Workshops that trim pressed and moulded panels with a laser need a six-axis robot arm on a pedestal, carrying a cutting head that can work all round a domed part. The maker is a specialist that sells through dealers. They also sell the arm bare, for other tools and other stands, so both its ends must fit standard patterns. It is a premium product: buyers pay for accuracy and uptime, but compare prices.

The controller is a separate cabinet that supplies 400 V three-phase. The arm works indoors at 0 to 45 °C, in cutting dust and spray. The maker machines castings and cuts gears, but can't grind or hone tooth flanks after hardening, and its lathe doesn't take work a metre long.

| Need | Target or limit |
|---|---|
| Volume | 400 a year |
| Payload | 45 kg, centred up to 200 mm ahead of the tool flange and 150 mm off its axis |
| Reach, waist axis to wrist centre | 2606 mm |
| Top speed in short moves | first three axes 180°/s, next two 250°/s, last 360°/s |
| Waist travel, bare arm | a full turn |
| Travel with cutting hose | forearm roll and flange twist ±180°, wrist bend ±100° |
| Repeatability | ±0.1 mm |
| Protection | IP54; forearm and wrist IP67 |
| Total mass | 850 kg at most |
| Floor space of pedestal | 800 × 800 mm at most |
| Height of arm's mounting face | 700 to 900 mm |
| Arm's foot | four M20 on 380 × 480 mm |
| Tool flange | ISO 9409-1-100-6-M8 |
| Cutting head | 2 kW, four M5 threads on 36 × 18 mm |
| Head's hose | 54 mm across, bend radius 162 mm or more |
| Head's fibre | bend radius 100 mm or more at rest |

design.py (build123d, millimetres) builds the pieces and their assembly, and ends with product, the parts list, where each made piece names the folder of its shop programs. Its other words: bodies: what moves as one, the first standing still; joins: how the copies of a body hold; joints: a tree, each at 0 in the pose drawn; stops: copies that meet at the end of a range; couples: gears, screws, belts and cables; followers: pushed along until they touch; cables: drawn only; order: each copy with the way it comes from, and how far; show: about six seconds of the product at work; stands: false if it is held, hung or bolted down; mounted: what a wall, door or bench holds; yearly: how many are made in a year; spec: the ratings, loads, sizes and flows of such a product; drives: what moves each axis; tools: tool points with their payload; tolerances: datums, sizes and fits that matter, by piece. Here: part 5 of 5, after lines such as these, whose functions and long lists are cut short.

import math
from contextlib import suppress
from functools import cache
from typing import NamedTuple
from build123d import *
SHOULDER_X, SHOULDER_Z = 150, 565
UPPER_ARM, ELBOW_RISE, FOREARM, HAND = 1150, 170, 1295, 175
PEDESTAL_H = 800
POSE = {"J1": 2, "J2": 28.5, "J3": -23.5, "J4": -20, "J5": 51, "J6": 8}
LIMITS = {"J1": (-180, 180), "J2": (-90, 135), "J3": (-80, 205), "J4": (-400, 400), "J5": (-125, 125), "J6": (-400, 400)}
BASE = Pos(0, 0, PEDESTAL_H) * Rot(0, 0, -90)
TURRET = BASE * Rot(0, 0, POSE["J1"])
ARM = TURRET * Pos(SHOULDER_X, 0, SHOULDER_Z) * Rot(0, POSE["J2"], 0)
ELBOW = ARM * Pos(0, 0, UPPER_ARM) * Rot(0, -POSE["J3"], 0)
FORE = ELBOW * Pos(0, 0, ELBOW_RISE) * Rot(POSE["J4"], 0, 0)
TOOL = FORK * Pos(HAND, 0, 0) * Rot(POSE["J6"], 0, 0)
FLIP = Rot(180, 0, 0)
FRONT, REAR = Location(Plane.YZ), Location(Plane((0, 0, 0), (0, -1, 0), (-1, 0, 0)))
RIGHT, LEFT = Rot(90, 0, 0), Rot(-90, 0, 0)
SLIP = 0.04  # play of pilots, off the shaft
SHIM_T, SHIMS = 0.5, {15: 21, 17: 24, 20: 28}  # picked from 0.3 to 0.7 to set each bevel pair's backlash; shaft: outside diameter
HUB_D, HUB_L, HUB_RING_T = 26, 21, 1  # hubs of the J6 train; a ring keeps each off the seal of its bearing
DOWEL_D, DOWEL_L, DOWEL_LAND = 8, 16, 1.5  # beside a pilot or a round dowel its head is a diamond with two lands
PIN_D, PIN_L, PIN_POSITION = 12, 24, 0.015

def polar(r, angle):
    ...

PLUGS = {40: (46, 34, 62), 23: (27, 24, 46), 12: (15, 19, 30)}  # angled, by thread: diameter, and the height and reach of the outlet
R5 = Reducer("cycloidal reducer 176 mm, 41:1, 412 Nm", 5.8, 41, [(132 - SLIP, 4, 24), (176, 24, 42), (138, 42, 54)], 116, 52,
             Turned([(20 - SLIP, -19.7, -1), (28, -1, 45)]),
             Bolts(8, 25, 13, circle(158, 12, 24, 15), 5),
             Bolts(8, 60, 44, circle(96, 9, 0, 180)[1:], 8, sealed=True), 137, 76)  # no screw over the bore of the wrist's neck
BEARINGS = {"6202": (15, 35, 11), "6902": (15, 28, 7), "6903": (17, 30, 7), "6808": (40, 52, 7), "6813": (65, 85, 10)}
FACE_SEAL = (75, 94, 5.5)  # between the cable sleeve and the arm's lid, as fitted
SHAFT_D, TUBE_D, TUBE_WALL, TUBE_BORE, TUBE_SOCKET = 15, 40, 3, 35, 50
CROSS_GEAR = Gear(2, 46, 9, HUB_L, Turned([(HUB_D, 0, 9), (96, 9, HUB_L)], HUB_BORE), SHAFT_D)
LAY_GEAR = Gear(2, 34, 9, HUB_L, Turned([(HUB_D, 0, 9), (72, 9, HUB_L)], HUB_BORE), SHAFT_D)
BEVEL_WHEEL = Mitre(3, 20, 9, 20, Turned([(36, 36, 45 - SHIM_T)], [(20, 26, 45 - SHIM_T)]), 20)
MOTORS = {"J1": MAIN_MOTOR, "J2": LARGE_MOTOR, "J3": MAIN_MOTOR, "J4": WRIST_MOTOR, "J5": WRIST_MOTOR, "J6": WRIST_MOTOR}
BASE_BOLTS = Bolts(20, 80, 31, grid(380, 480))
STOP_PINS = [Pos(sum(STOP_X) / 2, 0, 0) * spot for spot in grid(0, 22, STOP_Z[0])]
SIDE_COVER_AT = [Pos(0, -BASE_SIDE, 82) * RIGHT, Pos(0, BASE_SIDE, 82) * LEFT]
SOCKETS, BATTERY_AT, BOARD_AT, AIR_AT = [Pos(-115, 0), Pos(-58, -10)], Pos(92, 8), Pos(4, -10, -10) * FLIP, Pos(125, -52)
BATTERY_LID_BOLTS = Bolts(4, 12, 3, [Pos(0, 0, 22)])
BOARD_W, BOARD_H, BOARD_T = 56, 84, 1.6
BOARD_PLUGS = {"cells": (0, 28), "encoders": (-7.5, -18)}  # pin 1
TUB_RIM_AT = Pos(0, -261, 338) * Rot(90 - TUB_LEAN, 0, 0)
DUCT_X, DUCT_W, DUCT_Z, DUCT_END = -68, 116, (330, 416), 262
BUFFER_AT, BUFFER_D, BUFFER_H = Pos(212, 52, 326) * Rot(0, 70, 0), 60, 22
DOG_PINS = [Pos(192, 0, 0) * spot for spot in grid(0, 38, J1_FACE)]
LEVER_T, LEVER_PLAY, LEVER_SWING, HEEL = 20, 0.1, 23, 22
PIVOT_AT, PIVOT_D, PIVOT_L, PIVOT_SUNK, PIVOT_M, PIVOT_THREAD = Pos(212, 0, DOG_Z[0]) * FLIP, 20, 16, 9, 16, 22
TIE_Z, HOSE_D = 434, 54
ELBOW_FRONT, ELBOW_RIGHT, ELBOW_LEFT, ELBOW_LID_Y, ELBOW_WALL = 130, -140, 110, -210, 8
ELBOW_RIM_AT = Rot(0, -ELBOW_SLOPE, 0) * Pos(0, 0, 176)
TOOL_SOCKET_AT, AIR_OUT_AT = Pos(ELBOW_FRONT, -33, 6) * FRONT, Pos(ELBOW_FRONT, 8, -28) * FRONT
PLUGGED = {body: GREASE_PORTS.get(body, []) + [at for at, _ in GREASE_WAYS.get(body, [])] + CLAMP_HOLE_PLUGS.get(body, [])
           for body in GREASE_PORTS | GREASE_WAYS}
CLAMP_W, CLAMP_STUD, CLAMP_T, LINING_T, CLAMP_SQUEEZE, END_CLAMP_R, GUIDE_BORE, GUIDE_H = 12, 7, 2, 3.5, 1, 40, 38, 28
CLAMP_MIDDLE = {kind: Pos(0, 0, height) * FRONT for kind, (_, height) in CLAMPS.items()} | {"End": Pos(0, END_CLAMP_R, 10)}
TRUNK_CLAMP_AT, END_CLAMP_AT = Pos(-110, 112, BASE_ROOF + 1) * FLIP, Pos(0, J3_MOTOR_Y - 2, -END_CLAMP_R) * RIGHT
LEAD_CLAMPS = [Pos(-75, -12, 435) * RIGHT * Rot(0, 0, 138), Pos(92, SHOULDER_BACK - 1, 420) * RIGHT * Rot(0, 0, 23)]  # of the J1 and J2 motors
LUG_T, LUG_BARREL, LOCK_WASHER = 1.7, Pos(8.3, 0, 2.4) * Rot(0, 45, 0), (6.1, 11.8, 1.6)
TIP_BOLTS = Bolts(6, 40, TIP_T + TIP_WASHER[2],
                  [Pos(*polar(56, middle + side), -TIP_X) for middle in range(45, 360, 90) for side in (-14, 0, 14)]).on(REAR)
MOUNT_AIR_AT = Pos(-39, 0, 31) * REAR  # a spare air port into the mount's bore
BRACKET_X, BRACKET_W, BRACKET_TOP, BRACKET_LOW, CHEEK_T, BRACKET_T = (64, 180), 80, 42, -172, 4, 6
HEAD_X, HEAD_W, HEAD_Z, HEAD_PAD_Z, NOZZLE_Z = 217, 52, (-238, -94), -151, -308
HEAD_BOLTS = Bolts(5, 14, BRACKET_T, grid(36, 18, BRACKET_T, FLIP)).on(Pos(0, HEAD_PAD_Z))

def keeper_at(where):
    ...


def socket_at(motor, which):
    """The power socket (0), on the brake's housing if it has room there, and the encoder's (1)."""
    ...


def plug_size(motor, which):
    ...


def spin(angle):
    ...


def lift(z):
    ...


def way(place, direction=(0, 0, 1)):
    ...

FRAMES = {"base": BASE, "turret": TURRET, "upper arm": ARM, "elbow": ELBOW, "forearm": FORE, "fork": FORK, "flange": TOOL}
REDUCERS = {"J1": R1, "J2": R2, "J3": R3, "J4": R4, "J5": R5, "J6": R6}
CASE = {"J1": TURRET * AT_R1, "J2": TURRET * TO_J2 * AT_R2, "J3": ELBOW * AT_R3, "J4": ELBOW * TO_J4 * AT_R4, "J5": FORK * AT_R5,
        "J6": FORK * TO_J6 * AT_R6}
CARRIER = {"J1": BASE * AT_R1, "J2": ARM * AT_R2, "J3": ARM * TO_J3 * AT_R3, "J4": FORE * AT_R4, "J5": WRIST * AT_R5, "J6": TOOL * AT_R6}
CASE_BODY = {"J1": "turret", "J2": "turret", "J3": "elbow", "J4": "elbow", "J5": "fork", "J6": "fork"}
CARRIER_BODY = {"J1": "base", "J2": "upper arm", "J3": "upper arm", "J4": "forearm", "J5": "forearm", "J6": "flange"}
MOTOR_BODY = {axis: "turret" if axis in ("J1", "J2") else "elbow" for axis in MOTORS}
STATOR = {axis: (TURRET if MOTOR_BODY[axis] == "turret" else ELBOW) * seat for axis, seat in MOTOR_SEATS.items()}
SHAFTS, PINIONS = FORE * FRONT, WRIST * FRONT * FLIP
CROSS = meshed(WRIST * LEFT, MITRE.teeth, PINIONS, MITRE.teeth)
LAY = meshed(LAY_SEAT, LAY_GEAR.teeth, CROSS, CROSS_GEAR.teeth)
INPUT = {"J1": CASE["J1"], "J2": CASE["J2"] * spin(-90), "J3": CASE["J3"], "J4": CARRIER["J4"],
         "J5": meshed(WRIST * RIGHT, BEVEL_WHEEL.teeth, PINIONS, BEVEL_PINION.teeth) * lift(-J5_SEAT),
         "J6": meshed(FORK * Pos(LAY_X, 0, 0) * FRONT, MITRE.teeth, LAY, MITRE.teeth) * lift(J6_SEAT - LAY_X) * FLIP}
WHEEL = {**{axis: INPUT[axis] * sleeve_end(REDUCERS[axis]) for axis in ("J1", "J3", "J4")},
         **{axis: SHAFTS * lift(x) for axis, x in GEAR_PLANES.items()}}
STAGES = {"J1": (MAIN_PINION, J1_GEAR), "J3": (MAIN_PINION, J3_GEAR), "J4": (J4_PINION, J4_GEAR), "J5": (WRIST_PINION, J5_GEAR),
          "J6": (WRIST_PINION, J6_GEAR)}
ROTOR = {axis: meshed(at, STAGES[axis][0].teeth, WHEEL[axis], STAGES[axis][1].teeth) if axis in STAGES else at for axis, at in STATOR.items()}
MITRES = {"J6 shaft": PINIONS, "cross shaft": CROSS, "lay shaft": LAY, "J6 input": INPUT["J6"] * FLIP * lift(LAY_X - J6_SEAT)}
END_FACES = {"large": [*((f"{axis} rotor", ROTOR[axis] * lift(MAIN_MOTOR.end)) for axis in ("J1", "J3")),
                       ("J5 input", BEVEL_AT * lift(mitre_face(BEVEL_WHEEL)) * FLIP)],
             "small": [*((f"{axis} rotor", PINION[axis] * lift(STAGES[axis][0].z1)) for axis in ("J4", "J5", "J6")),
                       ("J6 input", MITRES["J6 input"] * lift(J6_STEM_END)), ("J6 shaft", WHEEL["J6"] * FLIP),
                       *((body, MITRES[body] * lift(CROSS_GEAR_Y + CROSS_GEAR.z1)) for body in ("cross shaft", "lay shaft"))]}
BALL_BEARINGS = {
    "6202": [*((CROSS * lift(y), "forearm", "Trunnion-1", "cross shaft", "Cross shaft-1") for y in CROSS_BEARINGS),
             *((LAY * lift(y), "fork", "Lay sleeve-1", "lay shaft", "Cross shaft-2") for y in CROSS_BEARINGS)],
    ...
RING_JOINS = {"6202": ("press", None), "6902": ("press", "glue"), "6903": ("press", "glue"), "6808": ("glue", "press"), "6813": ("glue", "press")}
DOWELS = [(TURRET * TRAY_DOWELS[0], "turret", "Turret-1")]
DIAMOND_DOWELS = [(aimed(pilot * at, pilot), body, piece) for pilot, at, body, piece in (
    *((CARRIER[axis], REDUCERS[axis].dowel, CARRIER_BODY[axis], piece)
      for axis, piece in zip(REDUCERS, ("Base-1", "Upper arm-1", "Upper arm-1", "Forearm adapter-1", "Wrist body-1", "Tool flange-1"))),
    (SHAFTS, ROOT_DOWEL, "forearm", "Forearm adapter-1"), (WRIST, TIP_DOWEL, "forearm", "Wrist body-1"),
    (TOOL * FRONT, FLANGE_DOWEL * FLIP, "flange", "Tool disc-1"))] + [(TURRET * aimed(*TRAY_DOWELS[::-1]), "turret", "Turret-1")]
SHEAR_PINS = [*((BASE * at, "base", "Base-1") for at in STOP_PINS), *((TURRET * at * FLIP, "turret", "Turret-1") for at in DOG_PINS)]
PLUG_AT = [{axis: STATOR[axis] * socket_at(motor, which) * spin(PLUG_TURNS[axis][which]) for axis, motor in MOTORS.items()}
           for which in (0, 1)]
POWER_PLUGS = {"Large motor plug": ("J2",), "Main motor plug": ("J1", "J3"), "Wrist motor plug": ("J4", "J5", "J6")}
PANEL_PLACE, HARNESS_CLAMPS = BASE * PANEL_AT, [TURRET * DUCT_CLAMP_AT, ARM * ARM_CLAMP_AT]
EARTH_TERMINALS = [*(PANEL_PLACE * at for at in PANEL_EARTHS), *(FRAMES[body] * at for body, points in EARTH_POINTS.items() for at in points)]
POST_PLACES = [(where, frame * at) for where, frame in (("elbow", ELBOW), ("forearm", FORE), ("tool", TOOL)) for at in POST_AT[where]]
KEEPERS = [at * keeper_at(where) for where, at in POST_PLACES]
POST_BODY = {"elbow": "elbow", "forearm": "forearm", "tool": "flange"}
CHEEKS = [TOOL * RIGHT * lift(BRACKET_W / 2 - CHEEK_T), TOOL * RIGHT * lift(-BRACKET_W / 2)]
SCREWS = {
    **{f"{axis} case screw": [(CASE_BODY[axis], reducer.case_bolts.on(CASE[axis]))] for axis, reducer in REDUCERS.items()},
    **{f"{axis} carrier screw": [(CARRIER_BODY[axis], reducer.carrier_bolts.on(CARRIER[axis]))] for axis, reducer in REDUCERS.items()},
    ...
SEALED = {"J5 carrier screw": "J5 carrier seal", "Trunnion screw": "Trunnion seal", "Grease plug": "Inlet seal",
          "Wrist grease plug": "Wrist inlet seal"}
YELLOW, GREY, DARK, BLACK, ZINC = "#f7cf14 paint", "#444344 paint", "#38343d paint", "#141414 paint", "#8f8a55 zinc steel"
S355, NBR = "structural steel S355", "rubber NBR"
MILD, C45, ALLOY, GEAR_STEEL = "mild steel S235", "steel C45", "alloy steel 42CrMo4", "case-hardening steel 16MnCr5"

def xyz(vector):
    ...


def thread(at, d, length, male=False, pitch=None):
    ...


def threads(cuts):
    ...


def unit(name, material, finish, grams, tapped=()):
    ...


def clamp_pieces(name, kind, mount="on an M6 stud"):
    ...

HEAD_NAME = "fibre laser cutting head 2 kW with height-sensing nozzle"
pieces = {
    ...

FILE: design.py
    "Diamond dowel": unit(f"ground locating dowel pin {DOWEL_D} m6 x {DOWEL_L}, hardened, diamond head {DOWEL_D - SLIP:g} with cone",
                          "bearing steel", "ground steel", 5),
    "J2 face seal": unit("axial shaft seal {} x {} x {}, nbr".format(*FACE_SEAL), NBR, "black rubber", 12),
    "Bevel shim": unit(f"arbor shim with keyway {BEVEL_WHEEL.keyed} x {SHIMS[BEVEL_WHEEL.keyed]} x {SHIM_T}", "steel", "steel", 1.2),
    **{name: unit(f"shim ring {d} x {SHIMS[d]} x {t}, steel, DIN 988", "steel", "steel", 0.1 * d * t)
       for name, d, t in (("Mitre shim", SHAFT_D, SHIM_T), ("Stem shim", BEARINGS["6903"][0], SHIM_T), ("Hub ring", SHAFT_D, HUB_RING_T))},
    "Harness guide": unit(f"smooth split cable guide {GUIDE_BORE} mm on an M6 stud", "PA6", "black plastic", 12,
                          [thread(Location(), 6, CLAMP_STUD, True)]),
    **clamp_pieces("Trunk", "Trunk"), **clamp_pieces("Harness", "Harness"), **clamp_pieces("End", "Harness", "with a side lug and M6 stud"),
    **clamp_pieces("J1 lead", "J1 lead"), **clamp_pieces("J2 lead", "J2 lead"),
    "Wrist washer": {"bought": "ISO7089 M6", "finish": "blackened steel"},
    "Base bolt": {"bought": "ISO4017 M20x80"}, "Base washer": {"bought": "ISO7089 M20"}, "Base nut": {"bought": "ISO4032 M20"},
    "Fitting nut": {"bought": "ISO4032 M8"}, "Dowel": {"bought": "ISO2338 8x16"}, "Cartridge O-ring": {"bought": "ORING 61x3"},
    "Eye bolt": unit("eye bolt DIN580 M16, 700 kg, steel C15E, zinc-plated", "forged steel C15E", "zinc steel", 273,
                     [thread(Location(), 16, 27, True)]),
    "Small key": unit("square-ended parallel key DIN6885 B 5 x 5 x 20, steel C45", C45, "steel", 3.9),
    "Large key": unit("parallel key DIN6885 A 10 x 8 x 25, steel C45", C45, "steel", 14.4),
    "Circlip": unit("shaft circlip DIN 471 40 x 1.75, groove 37.5 x 1.85", "spring steel", "blackened steel", 6) | {"flexible": True},
    "Liner circlip": unit("shaft circlip DIN 471 62 x 2, groove 59 x 2.15", "spring steel", "blackened steel", 14) | {"flexible": True},
    "Steady ring": unit("rubber bearing ring 30 x 34 x 11, nbr", NBR, "black rubber", 3),
    "Buffer": unit("rubber buffer 60 x 22 with M10 stud", "rubber NR", "black rubber", 120, [thread(Location(), 10, 20, True)]),
    "Power socket": unit("heavy-duty modular panel connector 24B, keyed, 500 V 70 A: 4 pins of 70 A, 6 of 40 A, 20 of 16 A, 12 of 10 A and earth",
                         "aluminium", "grey paint", 380),
    "Signal socket": unit("heavy-duty modular panel connector 10B, keyed, 75 pins, 50 V 4 A", "aluminium", "grey paint", 190),
    "Battery box": unit("battery box for four D cells, 6 V", "ABS", "black plastic", 160, threads(BATTERY_LID_BOLTS.taps)),
    "Battery lid": unit("lid with contacts for a box of four D cells", "ABS", "black plastic", 20),
    "Cell": unit("alkaline cell LR20, 1.5 V", "steel", "zinc steel", 140),
    "Standoff": unit("hexagon standoff M3 x 10, male and female", "brass", "brass", 2, [thread(FLIP, 3, 7), thread(lift(15), 3, 5, True)]),
    "Air fitting": unit("bulkhead fitting M8 for 6 mm tube, push-in outside and barb inside", "brass", "chrome", 18,
                        [thread(Location(), 8, 12, True)]),
    "Earth terminal": unit("angled ring terminal M6, 6 mm2", "copper", "zinc steel", 2.4),
    "Earth washer": unit("spring lock washer M6, DIN 127 B, {} x {} x {}".format(*LOCK_WASHER), "spring steel", "zinc steel", 0.9),
    "Large motor plug": unit("angled keyed power plug M40, 3 phases, earth and brake, 630 V 70 A", "zinc", "chrome", 480,
                             [thread(FLIP, 40, 9, False, 1.5)]),
    "Main motor plug": unit("angled keyed power plug M23, 3 phases, earth and brake, 630 V 30 A", "zinc", "chrome", 150,
                            [thread(FLIP, 23, 9, False, 1)]),
    "Wrist motor plug": unit("angled keyed power plug M12 M, 3 phases, earth and brake, 630 V 8 A", "PA6", "grey plastic", 15,
                             [thread(FLIP, 12, 9, False, 1)]),
    "Encoder plug": unit("angled keyed plug M12 A, 8 pins, 30 V 2 A", "PA6", "black plastic", 12, [thread(FLIP, 12, 9, False, 1)]),
    "Tool socket": unit("circular panel socket, 24 pins, 24 V 2 A", "aluminium", BLACK, 40,
                        [thread(Location(), 20, 14, True), thread(lift(16), 24, 12, True, 1.5)]),
    "Tool plug": unit("keyed circular plug, 24 pins, 24 V 2 A", "aluminium", BLACK, 70, [thread(lift(4) * FLIP, 24, 13, False, 1.5)]),
    "Hose tie": unit("cable tie 750 x 7", "PA6", "white plastic", 9) | {"flexible": True},
    "Hose clamp": unit("worm-drive hose clip DIN 3017, 40 to 60 x 9", "stainless steel", "steel", 22) | {"flexible": True},
    "Head body": unit(HEAD_NAME, "aluminium", "aluminium", 1300,
                      threads(HEAD_BOLTS.on(Pos(BRACKET_X[1] - HEAD_X - BRACKET_T, 0, 0) * FRONT).taps)),
    "Lens drawer": unit(HEAD_NAME, "aluminium", "#1a1c96 paint", 40),
    "Glass drawer": unit(HEAD_NAME, "aluminium", "#1a1c96 paint", 15),
    "Collimator": unit(HEAD_NAME, "aluminium", "#1a22b4 paint", 200),
    "Fibre socket": unit(HEAD_NAME, "stainless steel", "chrome", 350),
    "Nozzle": unit(HEAD_NAME, "copper", "copper", 8),
    "Height amplifier": unit("capacitive height sensor amplifier 24 V 1 W", "aluminium", BLACK, 130),
}


def every(name, *numbers):
    return [f"{name}-{k}" for k in numbers]


def screw_sets(name):
    """Body, copies and bolts of each set of screws of that name."""
    sets, first = [], 1
    for body, bolts in SCREWS[name]:
        sets.append((body, every(name, *range(first, first + len(bolts.spots))), bolts))
        first += len(bolts.spots)
    return sets


def numbered(name, places):
    """The copies of a piece whose places are listed by body."""
    owners = [body for body, listed in places.items() for _ in listed]
    return {body: [f"{name}-{k}" for k, owner in enumerate(owners, 1) if owner == body] for body in places}


def clamp(kind, k=1):
    return [f"{kind} clamp-{k}", f"{kind} lining-{k}"]


def seals_of(name, names):
    return [copy.replace(name, SEALED[name]) for copy in names if name in SEALED]


WRIST_WASHERS = every("Wrist washer", *range(1, len(TIP_BOLTS.spots) + 1))
FLUSH_PLUGS = numbered("Flush plug", PLUGGED)
POWER_PLUG = {axis: f"{name}-{k}" for name, axes in POWER_PLUGS.items() for k, axis in enumerate(axes, 1)}
bodies = {
    "base": ["Base-1"],
    "turret": ["Turret-1", "Turret cover-1", "Duct lid-1", "Cable tray-1", "Cable cover-1", "Cable sleeve-1", "Stop dog-1",
               "Pivot screw-1", "Friction O-ring-1", *every("Buffer", 1, 2), "J1 lip seal-1", "Turret gasket-1", *clamp("Harness"),
               "Harness guide-1", *clamp("J1 lead"), *clamp("J2 lead"), "J2 face seal-1"],
    "stop bar": ["Stop bar-1"],
    "upper arm": ["Upper arm-1", "Arm lid-1", "Elbow cap-1", "J3 cable tube-1", "J3 tube O-ring-1", *clamp("Harness", 2), "Harness guide-2",
                  "Earth terminal-6", "Earth washer-6", "Hose tie-1"],
    "elbow": ["Elbow housing-1", "Elbow cover-1", "Elbow gasket-1", "Elbow lid-1", "Elbow lid gasket-1", *clamp("End"), "J3 lip seal-1",
              "Tool socket-1", "Tool plug-1", "Air fitting-2", "Elbow post-1", "Hose keeper-1"],
    "forearm": ["Forearm-1", "Forearm adapter-1", "Pinion cartridge-1", "Cartridge O-ring-1", "Forearm O-ring-1", "Wrist O-ring-1",
                "J4 lip seal-1", "Wrist body-1", "Trunnion-1", "Trunnion O-ring-1", *every("Forearm post", 1, 2), *every("Hose keeper", 2, 3),
                *every("Root washer", 1, 2), *WRIST_WASHERS],
    "fork": ["Wrist fork-1", "J5 lip seal-1", "Lay sleeve-1", "Gear lid-1", "Gear lid gasket-1", "J5 cap-1", "J5 cap gasket-1"],
    "flange": ["Tool flange-1", "Tool disc-1", "Tool mount-1", *every("Bracket cheek", 1, 2), "Bracket back-1", "Bracket front-1",
               "Bracket roof-1", "Tool post-1", "Hose keeper-4", "Air fitting-3",
               "Head body-1", "Lens drawer-1", "Glass drawer-1", "Collimator-1", "Fibre socket-1", "Nozzle-1", "Height amplifier-1"],
    "J1 rotor": ["Main pinion-1"], "J2 rotor": [], "J3 rotor": ["Main pinion-2"], "J4 rotor": ["J4 pinion-1"],
    "J5 rotor": ["Wrist pinion-1"], "J6 rotor": ["Wrist pinion-2"],
    "J1 input": ["J1 centre gear-1"], "J3 input": ["J3 centre gear-1"], "J4 input": ["J4 gear-1"],
    "J5 input": ["Bevel wheel-1", "Bevel shim-1"], "J6 input": ["Mitre gear-1", "Mitre shim-3", "Small key-6"],
    "J5 shaft": ["Drive tube-1", "Seal sleeve-1", "Steady ring-1", "J5 gear-1", "Bevel pinion-1", "Circlip-1", *every("Large key", 1, 2)],
    "J6 shaft": ["Drive shaft-1", "J6 gear-1", "Shaft coupling-1", "Mitre shaft-1", "Stem shim-1", *every("Hub ring", 1, 2),
                 *every("Small key", 1, 2, 3)],
    "cross shaft": ["Cross shaft-1", "Mitre shim-1", "Bearing spacer-1", "Hub ring-3", "Cross gear-1", "Small key-4"],
    "lay shaft": ["Cross shaft-2", "Mitre shim-2", "Bearing spacer-2", "Hub ring-4", "Lay gear-1", "Small key-5"],
}
joins = [["Floor plate-1", "Column-1", "weld"], ["Top plate-1", "Column-1", "weld"],  # MAG fillets
         *([f"Bracket cheek-{k}", f"Bracket {part}-1", "weld"] for k in (1, 2) for part in ("back", "front", "roof")),  # TIG corner welds
         ["Large key-1", "J5 gear-1", "glue"], ["Large key-2", "Bevel pinion-1", "glue"], ["Drive tube-1", "Bevel pinion-1", "glue"],  # retaining compound
         ["Seal sleeve-1", "Drive tube-1", "glue"], ["Mitre gear-1", "J6 reducer input-1", "glue"],
         ["J6 gear-1", "Drive shaft-1", "press"], ["Shaft coupling-1", "Drive shaft-1", "press"], ["Shaft coupling-1", "Mitre shaft-1", "press"],
         ["Cross gear-1", "Cross shaft-1", "press"], ["Lay gear-1", "Cross shaft-2", "press"],
         ["Round pin-1", "Top plate-1", "press"], ["Diamond pin-1", "Top plate-1", "press"],
         # lip seals are drawn at their nominal sizes, without the oversize that they are sold with
         ["J1 lip seal-1", "Turret-1", "press"], ["J3 lip seal-1", "Elbow housing-1", "press"], ["J5 lip seal-1", "Wrist fork-1", "press"],
         ["J2 face seal-1", "Cable sleeve-1", "press"], ["J4 lip seal-1", "Forearm adapter-1", "press"],
         ["Steady ring-1", "Drive tube-1", "press"], ["Hose tie-1", "Upper arm-1", "tie"]]
for k, axis in enumerate(MOTORS, 1):
    bodies[MOTOR_BODY[axis]] += [f"{axis} stator-1", f"{axis} brake-1", f"{axis} encoder-1", f"{axis} motor O-ring-1", POWER_PLUG[axis],
                                 f"Encoder plug-{k}"]
    bodies[f"{axis} rotor"].append(f"{axis} rotor-1")
    bodies["J2 rotor" if axis == "J2" else f"{axis} input"].append(f"{axis} reducer input-1")
    bodies[CASE_BODY[axis]] += [f"{axis} reducer case-1", f"{axis} case O-ring-1"]
    bodies[CARRIER_BODY[axis]] += [f"{axis} reducer carrier-1", f"{axis} carrier O-ring-1", *every(f"{axis} cycloid disc", 1, 2),
                                   *every(f"{axis} main bearing", 1, 2)]
for name in SCREWS:
    for body, names, _ in screw_sets(name):
        bodies[body] += names + seals_of(name, names)
for body, names in FLUSH_PLUGS.items():
    bodies[body] += names
for size, ends in END_FACES.items():
    for k, (body, _) in enumerate(ends, 1):
        bodies[body].append(f"{size.title()} end washer-{k}")
for size, rows in BALL_BEARINGS.items():
    for k, (_, *holders) in enumerate(rows, 1):
        for ring, (body, piece), join in zip(("outer", "inner"), (holders[:2], holders[2:]), RING_JOINS[size]):
            bodies[body].append(f"Bearing {size} {ring}-{k}")
            if piece and join:
                joins.append([f"Bearing {size} {ring}-{k}", piece, join])
# The 8 mm dowels are m6, which may be loose by 0.009 in an H7 hole, so they are set in retaining compound
for name, rows, join in (("Dowel", DOWELS, "glue"), ("Diamond dowel", DIAMOND_DOWELS, "glue"), ("Shear pin", SHEAR_PINS, "press")):
    for k, (_, body, piece) in enumerate(rows, 1):
        bodies[body].append(f"{name}-{k}")
        joins.append([f"{name}-{k}", piece, join])
for k, (where, _) in enumerate(POST_PLACES, 1):
    bodies[POST_BODY[where]] += [f"Clamp tongue-{k}", f"Hose clamp-{k}"]
    joins += [[f"Clamp tongue-{k}", f"Hose keeper-{k}", "weld"], [f"Hose clamp-{k}", f"Clamp tongue-{k}", "clamp"]]


def hinge(name, on, moves, place):
    limits = {"range": [limit - POSE[name] for limit in LIMITS[name]]} if name in LIMITS else {}
    return {"name": name, "type": "hinge", "on": on, "moves": moves, "at": xyz(place.position), "axis": list(way(place)), **limits}


joints = [
    hinge("J1", "base", "turret", CASE["J1"]), hinge("J2", "turret", "upper arm", CASE["J2"] * FLIP),
    hinge("J3", "upper arm", "elbow", CASE["J3"]),
    hinge("J4", "elbow", "forearm", CASE["J4"] * FLIP), hinge("J5", "forearm", "fork", CASE["J5"]),
    hinge("J6", "fork", "flange", CASE["J6"] * FLIP),
    *(hinge(f"{axis} rotor", MOTOR_BODY[axis], f"{axis} rotor", ROTOR[axis]) for axis in MOTORS),
    *(hinge(f"{axis} input", on, f"{axis} input", INPUT[axis])
      for axis, on in (("J1", "turret"), ("J3", "elbow"), ("J4", "elbow"), ("J5", "fork"), ("J6", "fork"))),
    hinge("J5 shaft", "forearm", "J5 shaft", WHEEL["J5"]), hinge("J6 shaft", "forearm", "J6 shaft", WHEEL["J6"]),
    hinge("cross shaft", "forearm", "cross shaft", CROSS * lift(50)), hinge("lay shaft", "fork", "lay shaft", LAY * lift(50)),
    hinge("stop bar", "turret", "stop bar",
          TURRET * PIVOT_AT * lift(PIVOT_L / 2)) | {"range": [-LEVER_SWING, LEVER_SWING], "holds_by": ["Friction O-ring-1", "Stop bar-1"]},
]
stops = [{"joint": "stop bar", "at": end, "between": ["Stop bar-1", "Stop dog-1"]} for end in (-LEVER_SWING, LEVER_SWING)]
followers = [{"joint": "stop bar", "between": ["Stop bar-1", "Stop block-1"], "pushed": True}]


def stage(axis):
    return STAGES[axis][1].teeth / STAGES[axis][0].teeth


def couple(follows, drive, ratio, *between):
    return {"follows": follows, "drive": drive, "ratio": ratio, "between": list(between)}


couples = [
    *(couple("J2 rotor" if axis == "J2" else f"{axis} input", axis, sense * REDUCERS[axis].ratio, f"{axis} reducer input-1",
             f"{axis} reducer carrier-1") | {"unit": True}
      for axis, sense in zip(REDUCERS, (1, 1, 1, 1, -1, -1))),
    couple("J1 rotor", "J1 input", stage("J1"), "Main pinion-1", "J1 centre gear-1"),
    couple("J3 rotor", "J3 input", stage("J3"), "Main pinion-2", "J3 centre gear-1"),
    couple("J4 rotor", "J4 input", stage("J4"), "J4 pinion-1", "J4 gear-1"),
    couple("J5 shaft", "J5 input", (R5.ratio - 1) / R5.ratio, "Bevel pinion-1", "Bevel wheel-1"),  # 1:1; the wheel's turns are counted on the fork
    couple("J5 rotor", "J5 shaft", -stage("J5"), "Wrist pinion-1", "J5 gear-1"),
    couple("lay shaft", "J6 input", 1, "Cross shaft-2", "Mitre gear-1"),
    couple("cross shaft", "lay shaft", -LAY_GEAR.teeth / CROSS_GEAR.teeth, "Cross gear-1", "Lay gear-1"),
    couple("J6 shaft", "cross shaft", 1, "Mitre shaft-1", "Cross shaft-1"),
    couple("J6 rotor", "J6 shaft", -stage("J6"), "Wrist pinion-2", "J6 gear-1"),
]

# Rated and peak torque at the joint in N m, and speed in degrees a second. Overall ratios: 153, 144, 130, 86, 93 and 71.
# The gearing passes on 85% of the motor's torque at J2, 75 to 80% behind a spur stage, and 65% through the four meshes of J6.
# Rated torque is held at rest and at cutting speeds; top speed lasts the second that a move takes, in the motors' short-time range.
# At top speed J1, J2 and J6 turn their motors at 4590, 4320 and 4240 rpm, against 333, 327 and 346 V of back EMF on the 400 V rail.
# The amplifier holds J3's peak to what the J4 reducer's bearings bear.
RATINGS = {"J1": (1700, 4000, 180), "J2": (3670, 7800, 180), "J3": (1360, 2450, 180), "J4": (260, 660, 250), "J5": (290, 750, 250),
           "J6": (180, 480, 360)}
drives = [{"joint": axis, "by": [f"{axis} stator-1", f"{axis} rotor-1"], "rated": rated, "peak": peak, "speed": speed, "brake": True,
           **{"J5": {"with": "J4"}, "J6": {"with": "J5"}}.get(axis, {})}
          for axis, (rated, peak, speed) in RATINGS.items()]


# ---------------------------------------------------------------- order of assembly
def put(names, side=None, travel=60):
    """A step that brings copies in from the +z of a place."""
    return {"put": [names] if isinstance(names, str) else names, **({"from": list(way(side)), "travel": travel} if side else {})}


def screw_in(name, *which):
    return [put(row, bolts.spots[0], travel) for k, (_, names, bolts) in enumerate(screw_sets(name), 1) if k in which or not which
            for row, travel in ((seals_of(name, names), 20), (names, bolts.length + 2)) if row]


def plug_ports(body):
    return [put(name, FRAMES[body] * at, 15) for name, at in zip(FLUSH_PLUGS[body], PLUGGED[body])]


def sidelong(name, first, then):
    return {"put": [name], "path": [list(first), list(then)]}


def screw_in_round(name, washers=()):
    """Screws that stand close round the forearm come in from the side."""
    (_, names, bolts), = screw_sets(name)
    middle = sum((spot.position for spot in bolts.spots), Vector()) / len(names)
    return [sidelong(copy, way(spot) * (bolts.length + 1), (spot.position - middle) * 2)
            for row in (washers, names) for copy, spot in zip(row, bolts.spots)]


def group(name, *steps):
    return {"group": name, "steps": list(steps)}


def end_washer(size, k):
    screw = screw_in("Large end screw", k) if size == "large" else screw_in("Small end screw", k - 1) if k > 1 else screw_in("Long end screw")
    return [put(f"{size.title()} end washer-{k}", END_FACES[size][k - 1][1], 10), *screw]


def bearing(size, k, side, travel=60):
    return put([f"Bearing {size} outer-{k}", f"Bearing {size} inner-{k}"], side, travel)


def dowel(k):
    return put(f"Diamond dowel-{k}", DIAMOND_DOWELS[k - 1][0], 15)


def shear_pins(*numbers):
    return put(every("Shear pin", *numbers), SHEAR_PINS[numbers[0] - 1][0], 20)


def earth_lugs(*numbers):
    return [put(every(name, *numbers), EARTH_TERMINALS[numbers[0] - 1], 150) for name in ("Earth terminal", "Earth washer")]


def key(name, shaft):
    return put(name, shaft * Rot(0, 90, 0), 8)


def reducer_unit(axis, *steps):
    parts = [f"{axis} reducer {part}-1"
             for part in ("case", "carrier", "input")] + every(f"{axis} cycloid disc", 1, 2) + every(f"{axis} main bearing", 1, 2)
    return group(f"{axis} reducer", put(parts), put(f"{axis} case O-ring-1", CASE[axis] * REDUCERS[axis].joint_face * FLIP),
                 put(f"{axis} carrier O-ring-1", CARRIER[axis] * FLIP), *steps)


def motor_unit(axis, pinion=None, *washer):
    fitted = [put(pinion, ROTOR[axis], 70), *end_washer(*washer)] if pinion else []
    return group(f"{axis} motor", put([f"{axis} {part}-1" for part in ("stator", "rotor", "brake", "encoder")]),
                 put(f"{axis} motor O-ring-1", ROTOR[axis], 70), *fitted)


def motor_in(axis, back, out):
    k = list(MOTORS).index(axis) + 1
    path, off = [list(way(STATOR[axis]) * -back), list(out)], list(way(STATOR[axis] * socket_at(MOTORS[axis], 0)) * 9)
    return [{"put": [f"@{axis} motor"], "path": path}, *screw_in(f"{axis} motor screw"),
            {"put": [POWER_PLUG[axis], f"Encoder plug-{k}"], "path": [off, *path]}]

def cartridge(name, sleeve, k, shaft, *steps):
    """A cross shaft in two bearings in a sleeve."""
    return [group(f"{name} shaft", put(f"Cross shaft-{k}"), put(f"Mitre shim-{k}", shaft, 70)),
            group(name, put(sleeve), *steps, bearing("6202", 2 * k - 1, shaft * FLIP), put(f"@{name} shaft", shaft * FLIP, 90),
                  put(f"Bearing spacer-{k}", shaft), bearing("6202", 2 * k, shaft), put(f"Hub ring-{k + 2}", shaft), put(f"Small key-{k + 3}", shaft))]


UP, DOWN, ARM_LEFT, ARM_RIGHT, AHEAD, BEHIND, OUTWARD = BASE, BASE * FLIP, ARM * LEFT, ARM * RIGHT, SHAFTS, SHAFTS * FLIP, TOOL * FRONT
order = [
    put("Floor plate-1"), put("Column-1", UP), put("Top plate-1", UP), put(["Round pin-1", "Diamond pin-1"], UP, 20),
    # the waist is built upside down on the turret
    reducer_unit("J1", put("J1 centre gear-1", UP), *screw_in("J1 gear screw")),
    group("base", put("Base-1"), dowel(1), put(every("Eye bolt", 1, 2, 3, 4), UP, 100), *plug_ports("base"), shear_pins(1, 2),
          put("Stop block-1", UP), *screw_in("Stop block screw")),
    group("J1 tube", put("J1 cable tube-1"), put("J1 tube O-ring-1", UP, 230), put("J1 liner-1", UP, 240), put("Liner circlip-1", DOWN, 10)),
    group("waist", put("Turret-1"), put("J1 lip seal-1", DOWN, 100), put("@J1 reducer", DOWN, 100), *screw_in("J1 case screw"),
          shear_pins(3, 4), put("Stop dog-1", DOWN, 120), *screw_in("Dog screw"), put("Stop bar-1", DOWN), put("Friction O-ring-1", DOWN),
          put("Pivot screw-1", DOWN),
          put("@base", DOWN), *screw_in("J1 carrier screw"), put("@J1 tube", DOWN, 360), *screw_in("J1 tube screw"),
          put(clamp("Trunk"), DOWN, 150), *earth_lugs(3, 4, 5), *screw_in("Bonding screw", 1),
          put("Base floor-1", DOWN), *screw_in("Base floor screw")),
    put("@waist", UP), *(sidelong(f"Base {part}-{k}", way(UP) * rise, way(BASE, (spot.position.X, 2 * spot.position.Y, 0)))
                         for k, spot in enumerate(BASE_BOLTS.spots, 1) for part, rise in (("washer", 5), ("bolt", 82), ("nut", -32))),
    *screw_in("Grease plug"), *plug_ports("turret"), put("Buffer-1", TURRET * BUFFER_AT, 30), put("Buffer-2", UP, 30),
    put(clamp("Harness"), UP, 90), put(clamp("J1 lead"), ARM_RIGHT, 260), put(clamp("J2 lead"), ARM_RIGHT, 260),
    *screw_in("Turret blanking screw"),
    motor_unit("J1", "Main pinion-1", "large", 1), *motor_in("J1", 54, way(TURRET, (0, -320, 110))),
    # shoulder and upper arm
    reducer_unit("J2"), put("@J2 reducer", ARM_LEFT, 320), *screw_in("J2 case screw"),
    motor_unit("J2"), *motor_in("J2", 70, way(ARM_RIGHT) * 250),
    group("upper arm", put("Upper arm-1"), dowel(2), dowel(3), *plug_ports("upper arm")),
    put("@upper arm", ARM_LEFT, 250), *screw_in("J2 carrier screw"),
    # elbow
    reducer_unit("J3", put("J3 centre gear-1", ARM_RIGHT), *screw_in("J3 gear screw")),
    group("elbow", put("Elbow housing-1"), put("J3 lip seal-1", ARM_LEFT, 80), put("@J3 reducer", ARM_LEFT, 80),
          *screw_in("J3 case screw"), *plug_ports("elbow"), put(clamp("End"), ARM_RIGHT, 260), *screw_in("Blanking screw"),
          put(["Tool socket-1", "Air fitting-2"], AHEAD, 30)),
    group("J3 tube", put("J3 cable tube-1"), put("J3 tube O-ring-1", ARM_RIGHT, 140)),
    put("@elbow", ARM_RIGHT, 100), *screw_in("J3 carrier screw"), put("@J3 tube", ARM_LEFT, 220), *screw_in("J3 tube screw"),
    # the forearm with its nested shafts
    group("mitre shaft", put("Mitre shaft-1"), put("Stem shim-1", BEHIND, 170)),
    group("bevel pinion", put("Bevel pinion-1"), bearing("6903", 2, AHEAD), bearing("6808", 2, BEHIND, 130),
          put("Pinion cartridge-1", BEHIND, 130), bearing("6808", 3, BEHIND, 70),
          put("Circlip-1", BEHIND), put("Cartridge O-ring-1", AHEAD, 100), sidelong("Large key-2", way(SHAFTS, (5.5, 0, 0)), way(BEHIND) * 50),
          bearing("6902", 2, BEHIND), put("@mitre shaft", AHEAD, 180), put("Hub ring-2", BEHIND), put("Small key-3", BEHIND),
          put("Shaft coupling-1", BEHIND)),
    group("J5 gear", put("J5 gear-1"), bearing("6902", 1, BEHIND), bearing("6808", 1, AHEAD), key("Large key-1", SHAFTS)),
    group("drive line", put("Drive shaft-1"), bearing("6903", 1, BEHIND, 620), put("Steady ring-1", BEHIND, 620),
          key("Small key-2", SHAFTS), put("@bevel pinion", AHEAD), put("Drive tube-1", BEHIND, 1100), put("Seal sleeve-1", BEHIND, 190)),
    group("adapter", put("Forearm adapter-1"), dowel(4), dowel(7), put("Forearm O-ring-1", AHEAD), put("J4 lip seal-1", BEHIND),
          plug_ports("forearm")[0]),
    reducer_unit("J4", put("J4 gear-1", BEHIND), *screw_in("J4 gear screw"), put("@adapter", AHEAD), *screw_in("J4 carrier screw"),
                 put("Forearm-1", AHEAD), put("Root washer-1", FORE, 90), put("Root washer-2", FORE * FLIP, 90), *screw_in_round("Forearm screw"),
                 put("@drive line", AHEAD, 1100), *screw_in("Cartridge screw"), put("Wrist O-ring-1", AHEAD, 160),
                 put("@J5 gear", BEHIND, 110), put("Hub ring-1", BEHIND), put("Small key-1", BEHIND), put("J6 gear-1", BEHIND),
                 *end_washer("small", 5)),
    put("@J4 reducer", AHEAD, 130), *screw_in("J4 case screw"),
    motor_unit("J3", "Main pinion-2", "large", 2), *motor_in("J3", 60, way(ARM_RIGHT) * 260),
    motor_unit("J6", "Wrist pinion-2", "small", 3), *motor_in("J6", 68, way(ELBOW, (-110, 0, 220))),
    motor_unit("J5", "Wrist pinion-1", "small", 2), *motor_in("J5", 68, way(ELBOW, (-160, 0, 120))),
    motor_unit("J4", "J4 pinion-1", "small", 1), *motor_in("J4", 90, way(ELBOW, (-160, 0, 120))),
    # the wrist is built on the bench
    *cartridge("trunnion", "Trunnion-1", 1, CROSS, put("Trunnion O-ring-1", CROSS * FLIP)), *cartridge("lay sleeve", "Lay sleeve-1", 2, LAY),
    reducer_unit("J5", put("Bevel shim-1", CROSS), put("Bevel wheel-1", CROSS), *end_washer("large", 3)),
    group("mitre gear", put("Mitre gear-1"), put("Mitre shim-3", OUTWARD), key("Small key-6", MITRES["J6 input"])),
    reducer_unit("J6", put("@mitre gear", OUTWARD * FLIP), *end_washer("small", 4)),
    group("flange", put("Tool flange-1"), dowel(6), *plug_ports("flange")),
    group("wrist", put("Wrist body-1"), plug_ports("forearm")[1], put("Wrist fork-1", OUTWARD, 200), dowel(5), dowel(8),
          put("@J5 reducer", CROSS * FLIP), *screw_in("J5 case screw"), *screw_in("J5 carrier screw"),
          put("J5 cap gasket-1", CROSS * FLIP), put("J5 cap-1", CROSS * FLIP), *screw_in("J5 cap screw"), *screw_in("Wrist grease plug"),
          *plug_ports("fork"),
          put("J5 lip seal-1", CROSS), put("@trunnion", CROSS, 100), bearing("6813", 1, CROSS), *screw_in("Trunnion screw"),
          put("@lay sleeve", CROSS, 100), *screw_in("Lay sleeve screw"),
          put("Cross gear-1", CROSS), *end_washer("small", 6), put("Lay gear-1", CROSS), *end_washer("small", 7),
          put("Gear lid gasket-1", CROSS), put("Gear lid-1", CROSS), *screw_in("Gear lid screw"),
          put("@J6 reducer", OUTWARD), *screw_in("J6 case screw"), put("@flange", OUTWARD), *screw_in("J6 carrier screw")),
    put("@wrist", AHEAD, 170), *screw_in_round("Wrist screw", WRIST_WASHERS),
    # The made-up leads are drawn down from the motors to the base: they end in connector modules of 15 x 34, which pass every bore
    # and clip into the sockets' frames. The trunk clamp is closed through the panel's window. Then come the covers.
    put(clamp("Harness", 2), ARM_LEFT, 130), put("Harness guide-2", ARM_LEFT, 130), *earth_lugs(6), *screw_in("Bonding screw", 2),
    put("Arm lid-1", ARM_LEFT), *screw_in("Arm lid screw"),
    group("tray", put("Cable tray-1"), put("Cable sleeve-1", ARM_RIGHT), *screw_in("Sleeve screw"), put("J2 face seal-1", ARM_RIGHT),
          put("Harness guide-1", ARM_LEFT)),
    put("Dowel-1", DOWELS[0][0], 15), dowel(10), put("@tray", ARM_LEFT), *screw_in("Tray screw"),
    group("panel", put("Connector panel-1"),
          put(["Power socket-1", "Signal socket-1", "Battery box-1", "Air fitting-1"], PANEL_PLACE),
          *screw_in("Socket screw"), *screw_in("Battery box screw"),
          *earth_lugs(1), *earth_lugs(2), *screw_in("Earth screw"), put("Fitting nut-1", PANEL_PLACE * FLIP),
          put(every("Standoff", 1, 2, 3, 4), PANEL_PLACE * FLIP, 20), put("Backup board-1", PANEL_PLACE * FLIP), *screw_in("Board screw")),
    put("@panel", PANEL_PLACE, 70), *screw_in("Panel screw"), put(every("Cell", 1, 2, 3, 4), PANEL_PLACE, 80),
    put("Battery lid-1", PANEL_PLACE), *screw_in("Battery lid screw"),
    *(put(f"Side cover-{k}", BASE * at) for k, at in enumerate(SIDE_COVER_AT, 1)), *screw_in("Side cover screw"),
    put("Duct lid-1", UP), *screw_in("Duct lid screw"), put("Cable cover-1", ARM_LEFT), *screw_in("Cable cover screw"),
    put("Turret gasket-1", TURRET * TUB_RIM_AT, 250), put("Turret cover-1", TURRET * TUB_RIM_AT, 250), *screw_in("Turret cover screw"),
    put("Elbow cap-1", ARM_LEFT), *screw_in("Elbow cap screw"),
    put("Elbow lid gasket-1", ARM_RIGHT), put("Elbow lid-1", ARM_RIGHT), *screw_in("Elbow lid screw"),
    put("Elbow gasket-1", ELBOW * ELBOW_RIM_AT, 150), put("Elbow cover-1", ELBOW * ELBOW_RIM_AT, 150), *screw_in("Elbow cover screw"),
    # on site: tool, brackets and hose
    group("bracket", put("Bracket cheek-2"), put(["Bracket back-1", "Bracket front-1"], CHEEKS[0]), put("Bracket cheek-1", CHEEKS[0]),
          put("Bracket roof-1", TOOL)),
    group("mount", put("Tool disc-1"), dowel(9), put("Tool mount-1", OUTWARD), *screw_in("Mount screw")),
    put("@mount", OUTWARD), *screw_in("Flange screw"), put("Air fitting-3", OUTWARD * MOUNT_AIR_AT, 30),
    put("@bracket", OUTWARD), *screw_in("Bracket screw"),
    put(["Head body-1", "Lens drawer-1", "Glass drawer-1", "Collimator-1", "Fibre socket-1", "Nozzle-1"], OUTWARD), *screw_in("Head screw"),
    put("Height amplifier-1", CHEEKS[0]), *screw_in("Amplifier screw"),
    *(put(name, at) for name, (_, at) in zip(["Elbow post-1", *every("Forearm post", 1, 2), "Tool post-1"], POST_PLACES)),
    *screw_in("Post screw"), *screw_in("Tool post screw"),
    *(group(f"keeper {k}", put(f"Hose keeper-{k}"), put(f"Clamp tongue-{k}", at, 20)) for k, at in enumerate(KEEPERS, 1)),
    *(put(f"@keeper {k}", at) for k, (_, at) in enumerate(POST_PLACES, 1)), *screw_in("Keeper screw"),
    {"put": every("Hose clamp", 1, 2, 3, 4), "in_place": "opened"},
    put("Tool plug-1", AHEAD, 20), {"put": ["Hose tie-1"], "in_place": "tied"},
]

# ---------------------------------------------------------------- cables
def on(body, *points):
    return [(body, (FRAMES[body] * Pos(*point)).position) for point in points]


def leaving(body, place, lead):
    """From a terminal, straight out along its z."""
    return [(body, place.position), (body, (place * lift(lead)).position)]


def cable(d, finish, stations):
    return {"d": d, "finish": finish, "through": [[body, xyz(point), xyz(heading.normalized())] for body, point, heading in stations]}


def laid(d, finish, corners):
    """A cable in straight runs. A corner may name the radius of its bend, which else is a little over three diameters."""
    stations = [(*corners[0], corners[1][1] - corners[0][1])]
    for (_, before, *_), (body, here, *radius), (_, after, *_) in zip(corners, corners[1:], corners[2:]):
        a, b = (here - before).normalized(), (after - here).normalized()
        reach = max([3.3 * d, *radius]) * math.tan(math.radians(a.get_angle(b)) / 2)
        stations += [(body, here - a * reach, a), (body, here + b * reach, b)] if reach > 1 else [(body, here, a + b)]
    return cable(d, finish, stations + [(*corners[-1], corners[-1][1] - corners[-2][1])])


def hung(d, finish, points):
    """A hose that curves freely through its points."""
    curve = Edge.make_spline([point for _, point in points])
    return cable(d, finish, [(body, point, curve.tangent_at(point)) for body, point in points])


def lane(corners, place, radius):
    """The corners of a cable at its place in a bundle, which starts on the J1 axis and bends with that radius."""
    beside = way(TURRET, (*polar(*place), 0))
    shifted = [(corners[0][0], corners[0][1] + beside)]
    for (_, before), (body, here), (_, after) in zip(corners, corners[1:], corners[2:]):
        heading = (here - before).normalized()
        across = (heading + (after - here).normalized()).normalized()
        inward = (across - heading * across.dot(heading)).normalized()
        shifted.append((body, here + beside - heading * (beside.dot(across) / heading.dot(across)), radius - beside.dot(inward)))
        beside -= across * (2 * beside.dot(across))
    return shifted + [(corners[-1][0], corners[-1][1] + beside)]


# The harness is loose robot cable for 360 degrees of twist a metre. It twists between clamps, and slides and turns in liner and guides:
# J1 180 degrees each way in 0.8 m or more, with a slack loop in the base, J2 113 in 0.55 m,
# and J3 143 in the 1.25 m from the arm's foot to the elbow, with slack in the arm
BASE_BEND, ARM_BEND = 53, 34
BASE_RUN = on("base", (0, 0, 150), (0, 0, 60), (145, 0, 60)) + [("base", (BASE * TRUNK_CLAMP_AT * CLAMP_MIDDLE["Trunk"] * lift(z)).position)
                                                                for z in (255, -38)]
ARM_RUN = (on("turret", (-1, 6, 300), (-1, 6, 388), (DUCT_X, 36, 372), (DUCT_X, 200, 372), (-60, 295, 382), (SHOULDER_X, 295, SHOULDER_Z))
           + on("upper arm", (0, 149, 0), (0, 149, 64), (0, 160, 106), (45, 185, 380), (-45, 188, 720), (0, 198, 960), (0, 205, UPPER_ARM))
           + on("elbow", (0, -14, 0)))
# Each line's diameter, its contacts in the panel's socket, and its place (radius, angle) in the bundle in the base and above the waist.
LINES = {"J1": (10, 0, (10.6, 226), (17.5, 240)), "J1 encoder": (5, 0, (13.1, 191), (15, 211)),
         "J2": (13, 6, (9.1, 297), (19, 279)), "J2 encoder": (5, 5, (13.1, 343), (15, 310)),
         "J3": (10, 2, (5.1, 90), (0, 0)), "J3 encoder": (5, 3, (13, 96), (9.5, 88)),
         "J4": (7, 3, (12.1, 125), (8.5, 126)), "J4 encoder": (5, 1, (13.1, 153), (9.5, 164)),
         "J5": (7, 1, (7.8, 171), (8.5, 224)), "J5 encoder": (5, 6, (3.1, 219), (9.5, 262)),
         "J6": (7, 4, (12.1, 11), (8.5, 331)), "J6 encoder": (5, 2, (6.1, 7), (9.5, 293)),
         "tool": (6, 4, (12.6, 42), (9, 14)), "air": (6, None, (12.6, 69), (9, 53)), "earth": (4, 7, (13.6, 172), (10, 191))}
# The ways from the last clamp to the motors' plugs.
BRANCHES = {"J1": [], "J1 encoder": [(-126, -100, 570)], "J2": [], "J2 encoder": [(92, -235, 430)],
            "J3": [(0, -72, 0)], "J3 encoder": [(0, -82, -13), (-15, -187, -35)],
            "J4": [(0, -2, 80)], "J4 encoder": [(-8, 8, 80)],
            "J5": [(-10, -26, 60), (-30, -112, 84), (-54, -122, 130)], "J5 encoder": [(-20, -26, 60), (-42, -112, 86), (-82, -122, 135)],
            "J6": [], "J6 encoder": [(-40, -22, 66)]}


def pin(which, k):
    return leaving("base", PANEL_PLACE * SOCKETS[which] * Pos(16 * (k % 2) - 8, 16 * (k // 2) - 24, -20) * FLIP, 35)


def board_pin(plug, k):
    return leaving("base", PANEL_PLACE * BOARD_AT * Pos(*BOARD_PLUGS[plug]) * Pos(2.5 * k, 0, BOARD_T), 44)


def in_bundle(line, corners=len(ARM_RUN)):
    *_, in_base, in_arm = LINES[line]
    return lane(BASE_RUN, in_base, BASE_BEND)[::-1] + lane(ARM_RUN[:corners], in_arm, ARM_BEND)


def through_lead_clamp(axis, which):
    """The power lead and the encoder's lie side by side, and fill the clamp."""
    k, beside = int(axis == "J2"), (-LINES[f"{axis} encoder"][0], LINES[axis][0])[which] / 2
    middle = TURRET * LEAD_CLAMPS[k] * CLAMP_MIDDLE[f"{axis} lead"] * spin((-40, 200)[k])
    return [("turret", (middle * Pos(beside, 0, z)).position) for z in ((-34, 44), (-52, 60 if which else 26))[k]]


def motor_cable(axis, which):
    line, body = (axis, f"{axis} encoder")[which], MOTOR_BODY[axis]
    d, contacts = LINES[line][:2]
    trunk = in_bundle(line, 2) + through_lead_clamp(axis, which) if body == "turret" else in_bundle(line)
    _, height, reach = PLUGS[plug_size(MOTORS[axis], which)]
    plug = leaving(body, PLUG_AT[which][axis] * Pos(reach, 0, height) * FRONT, 4.4 * d)
    return laid(d, ("orange rubber", "green rubber")[which], pin(which, contacts) + trunk + on(body, *BRANCHES[line]) + plug[::-1])


def lug(k, body="base"):
    return leaving(body, EARTH_TERMINALS[k - 1] * LUG_BARREL * lift(4), 30)


def through_post(k):
    where, at = POST_PLACES[k]
    return [(POST_BODY[where], (at * keeper_at(where) * lift(z)).position) for z in (20, 10, 0, -14)]


# The hose runs square through each clip and bends no tighter than three diameters; its loops at J4 and the wrist are that wide
HOSE = (on("base", (-660, 160, -PEDESTAL_H), (-660, 160, -600), (-660, 155, -420), (-684, 122, -231), (-700, 24, -130), (-678, -113, -88),
           (-633, -185, -75), (-572, -235, -38), (-502, -252, 31), (-440, -221, 120), (-385, -122, 220))
        + on("turret", (-335, 55, 280), (-275, 235, 305), (-140, 355, 360), (-10, 378, 460), (80, 375, 610))
        + on("upper arm", (-122, 335, 170), (-116, 265, 320), (-114, 185, TIE_Z + 3), (-145, 70, 521), (-227, -36, 606), (-355, -163, 778),
             (-387, -233, 962))
        + on("elbow", (-277, -263, -99), (-188, -268, 38), (-76, -288, 141), (-16, -298, 165)) + through_post(0)
        + on("elbow", (131, -316, 174), (214, -363, 211), (279, -410, 270), (365, -459, 294), (452, -494, 264), (521, -502, 189),
             (558, -468, 104), (569, -392, 40), (557, -291, 19), (508, -204, 38))
        + on("forearm", (367, -86, 47), (376, -58, 119), (422, -27, 184), (494, -5, 220)) + through_post(1) + through_post(2)
        + on("forearm", (968, -8, 226), (1048, -59, 227), (1095, -136, 233), (1133, -220, 245), (1178, -300, 255), (1199, -392, 241),
             (1204, -468, 186), (1209, -506, 99), (1222, -496, 8), (1246, -445, -63), (1273, -364, -98), (1294, -277, -87), (1303, -207, -39))
        + on("flange", (-108, -122, 98), (-82, -84, 162), (-35, -38, 213), (33, -7, 239)) + through_post(3) + on("flange", (186, 0, 238)))
# The fibre takes one turn of R100 or more on the tool's left, and enters its socket along the axis
FIBRE = on("flange", (170, 4, 252), (217, 24, 258), (252, 58, 261), (272, 105, 256), (274, 154, 237), (257, 198, 213), (221, 234, 200),
           (174, 257, 204), (126, 260, 221), (85, 243, 248), (58, 207, 273), (51, 159, 292), (66, 109, 300), (104, 68, 298), (152, 46, 284),
           (190, 29, 252), (211, 9, 206), (HEAD_X, 0, 156))
cables = [
    *(motor_cable(axis, which) for axis in MOTORS for which in (0, 1)),
    # tool signals and air, from the panel to the elbow
    laid(6, "grey rubber", pin(1, LINES["tool"][1]) + in_bundle("tool") + leaving("elbow", ELBOW * TOOL_SOCKET_AT * FLIP * lift(4), 50)[::-1]),
    laid(6, "blue plastic", leaving("base", PANEL_PLACE * AIR_AT * FLIP * lift(16),
                                    54) + in_bundle("air") + leaving("elbow", ELBOW * AIR_OUT_AT * FLIP * lift(21), 34)[::-1]),
    # cells to the backup board, the board to the signal socket, and the earth leads
    *(laid(1.6, colour, leaving("base", PANEL_PLACE * BATTERY_AT * Pos(0, y, -44) * FLIP, 12) + board_pin("cells", k)[::-1])
      for k, (colour, y) in enumerate((("red plastic", 17), ("black plastic", -17)))),
    laid(4, "grey rubber", board_pin("encoders", 3) + pin(1, 7)[::-1]),
    laid(4, "#9acd32 plastic", pin(0, LINES["earth"][1]) + on("base", (-228, 60, 132), (-222, 0, 105)) + lug(4)[::-1]),
    laid(4, "#9acd32 plastic", lug(2) + on("base", (-225, -30, 44)) + lug(5)[::-1]),
    laid(4, "#9acd32 plastic", lug(3) + on("base", (-176, 50, 58), (-178, 122, 62)) + in_bundle("earth", 7)[:-1] + on("upper arm", (16, 215, 18))
         + lug(6, "upper arm")[::-1]),
    # the corrugated hose, and the branch that takes the tool signals into it; its loops serve the cutting table,
    # so the cell's program keeps J1, J4 and J6 well inside the bare robot's ranges
    hung(HOSE_D, "black rubber", HOSE),
    hung(22, "black rubber", on("elbow", (-50, -294, 150), (-51, -290, 84), (-2, -290, -23), (109, -270, -87), (206, -220, -98),
                                (264, -140, -68), (285, -55, -30))),
    hung(7, "grey rubber", on("elbow", (283, -66, -35), (281, -42, -17), (252, -33, 4), (215, -33, 6), (ELBOW_FRONT + 60, -33, 6))),
    # out of the hose: the fibre, cutting gas, two spare lines that hang loose, and the head's cooling water
    hung(6, "#e8c020 plastic", FIBRE),
    hung(8, "white plastic", on("flange", (170, 0, 228), (210, 1, 215), (240, 18, 168), (270, 30, 78), (300, 50, -20), (285, 44, -68),
                                (262, 30, -92), (HEAD_X + HEAD_W / 2, 22, -100))),
    hung(8, "white plastic", on("flange", (170, -10, 232), (210, -8, 210), (248, -4, 168), (280, 0, 77), (318, 0, -48), (340, 0, -71),
                                (367, 0, -74))),
    hung(8, "white plastic", on("flange", (170, 10, 230), (204, 20, 204), (228, 28, 150), (247, 30, 53), (291, 30, -9), (355, 30, 29))),
    hung(7, "white plastic", on("flange", (170, 0, 238), (210, 26, 211), (250, 40, 140), (258, 52, 50), (246, 46, -20), (232, 30, -60),
                                (HEAD_X + 12, 22, -94))),
    # the cap on one spare line, and the tail of the tie that holds the lines together
    hung(10, "black plastic", on("flange", (353, 30, 27), (366, 30, 40))),
    hung(3, "black plastic", on("flange", (284, 42, -68), (320, 36, -97), (357, 30, -134))),
    hung(6, "#1040d8 plastic", on("flange", (255, 30, 80), (222, 22, 76), (198, -8, 48), (196, -23, -23), (HEAD_X - 18, -23, -80))),
    hung(6, "#1040d8 plastic", on("flange", (186, 22, -94), (187, 14, -56), (196, -14, -42), (212, -24, -54), (HEAD_X, -23, -80))),
    # through the bracket's windows: the height amplifier's supply, and its lead to the sensor in the head
    laid(4, "black rubber", on("flange", (170, 16, 244), (194, 23, 239), (196, 56, 200), (132, 56, -30), (126, -54, -30), (126, -54, -51))),
    laid(3, "black rubber", on("flange", (138, -54, -40), (138, -54, -27), (146, 50, -27), (HEAD_X, 50, -228), (HEAD_X, HEAD_W / 2 + 1, -228))),
]

SHOW = [(0.6, (19, 0, -4, 11, -2, -30)), (0.5, (11, -5, -25, 15, 41, -27)), (0.5, (-9, -4, -28, 23, 51, 3)),
        (0.5, (-22, -3, -12, 27, 12, 16)), (0.5, (-20, 7, 13, 35, -24, 2)), (0.5, (-10, 16, 31, 43, -40, -21)),
        (0.5, (2, 17, 33, 4, -43, 2)), (0.5, (14, 11, 21, 1, -31, -9)), (0.5, (19, 0, -4, 11, -2, -30)), (1, (45, -12, 30, 20, -78, 40)),
        (1, (0, 0, 0, 0, 0, 0))]

product = {
    "name": "Six-axis robot arm, 45 kg at 2606 mm, with laser cutting head",
    "yearly": 400,
    "pieces": pieces, "bodies": bodies, "joins": joins, "joints": joints, "stops": stops, "followers": followers, "couples": couples,
    "drives": drives, "order": order,
    # Rails, all from the controller's cabinet, whose two-channel stop circuit cuts the first two and so applies the brakes:
    #   motors, 400 V three-phase from the fused six-axis amplifier: power socket, one cable to each motor plug
    #     J2, 1.25 Nm/A: 24 A, 52 A peak, in 6 mm2, by 70 A pins and a 70 A plug
    #     J1 and J3, 1.2 Nm/A: 12 A, 28 A peak, in 2.5 mm2, by 40 A pins and 30 A plugs
    #     J4 to J6, 1.35 Nm/A: 3 A, 7.7 A peak, in 0.75 mm2, by 16 A pins and 8 A plugs
    #   earth: power socket to the base, and a lead from there to the panel and to the upper arm; turret and elbow by the earth cores of their motors
    #   brakes, 90 V 0.4 A each from the brake outputs: one pair in each motor cable
    #   encoders, 5 V 0.3 A each and serial data to the axis card: signal socket, one cable to each encoder plug
    #   encoder backup, 6 V under 1 mA from four D cells: battery box, fused backup board, signal socket, a pair in each encoder cable
    #   tool, 24 V 1 A with eight inputs and outputs: signal socket, tool socket, thin hose, height amplifier
    "cables": cables,
    # Both shear pins of a pair are round and tight, so that they share the blow: their holes are reamed in one set-up, and gauged
    "tolerances": {name: {"features": [{"at": xyz((at * lift(side * PIN_L / 4)).position), "size": "H7", "position": PIN_POSITION} for at in pins]}
                   for name, pins, side in (("Base", STOP_PINS, -1), ("Stop block", STOP_PINS, 1), ("Turret", DOG_PINS, 1), ("Stop dog", DOG_PINS, -1))},
    "tools": [{"on": "Tool flange-1", "at": xyz(TOOL.position), "payload_kg": 45}],
    "show": [{"move": dict(zip(POSE, angles)), "seconds": seconds} for seconds, angles in SHOW],
    "stands": False, "mounted": ["Floor plate-1"],
    # IP54 is the body's rating, forearm and wrist are IP67. Dry lids with no gasket are bedded on a sealant that isn't drawn
    "spec": {"grams": 768000, "ip": 54},
}
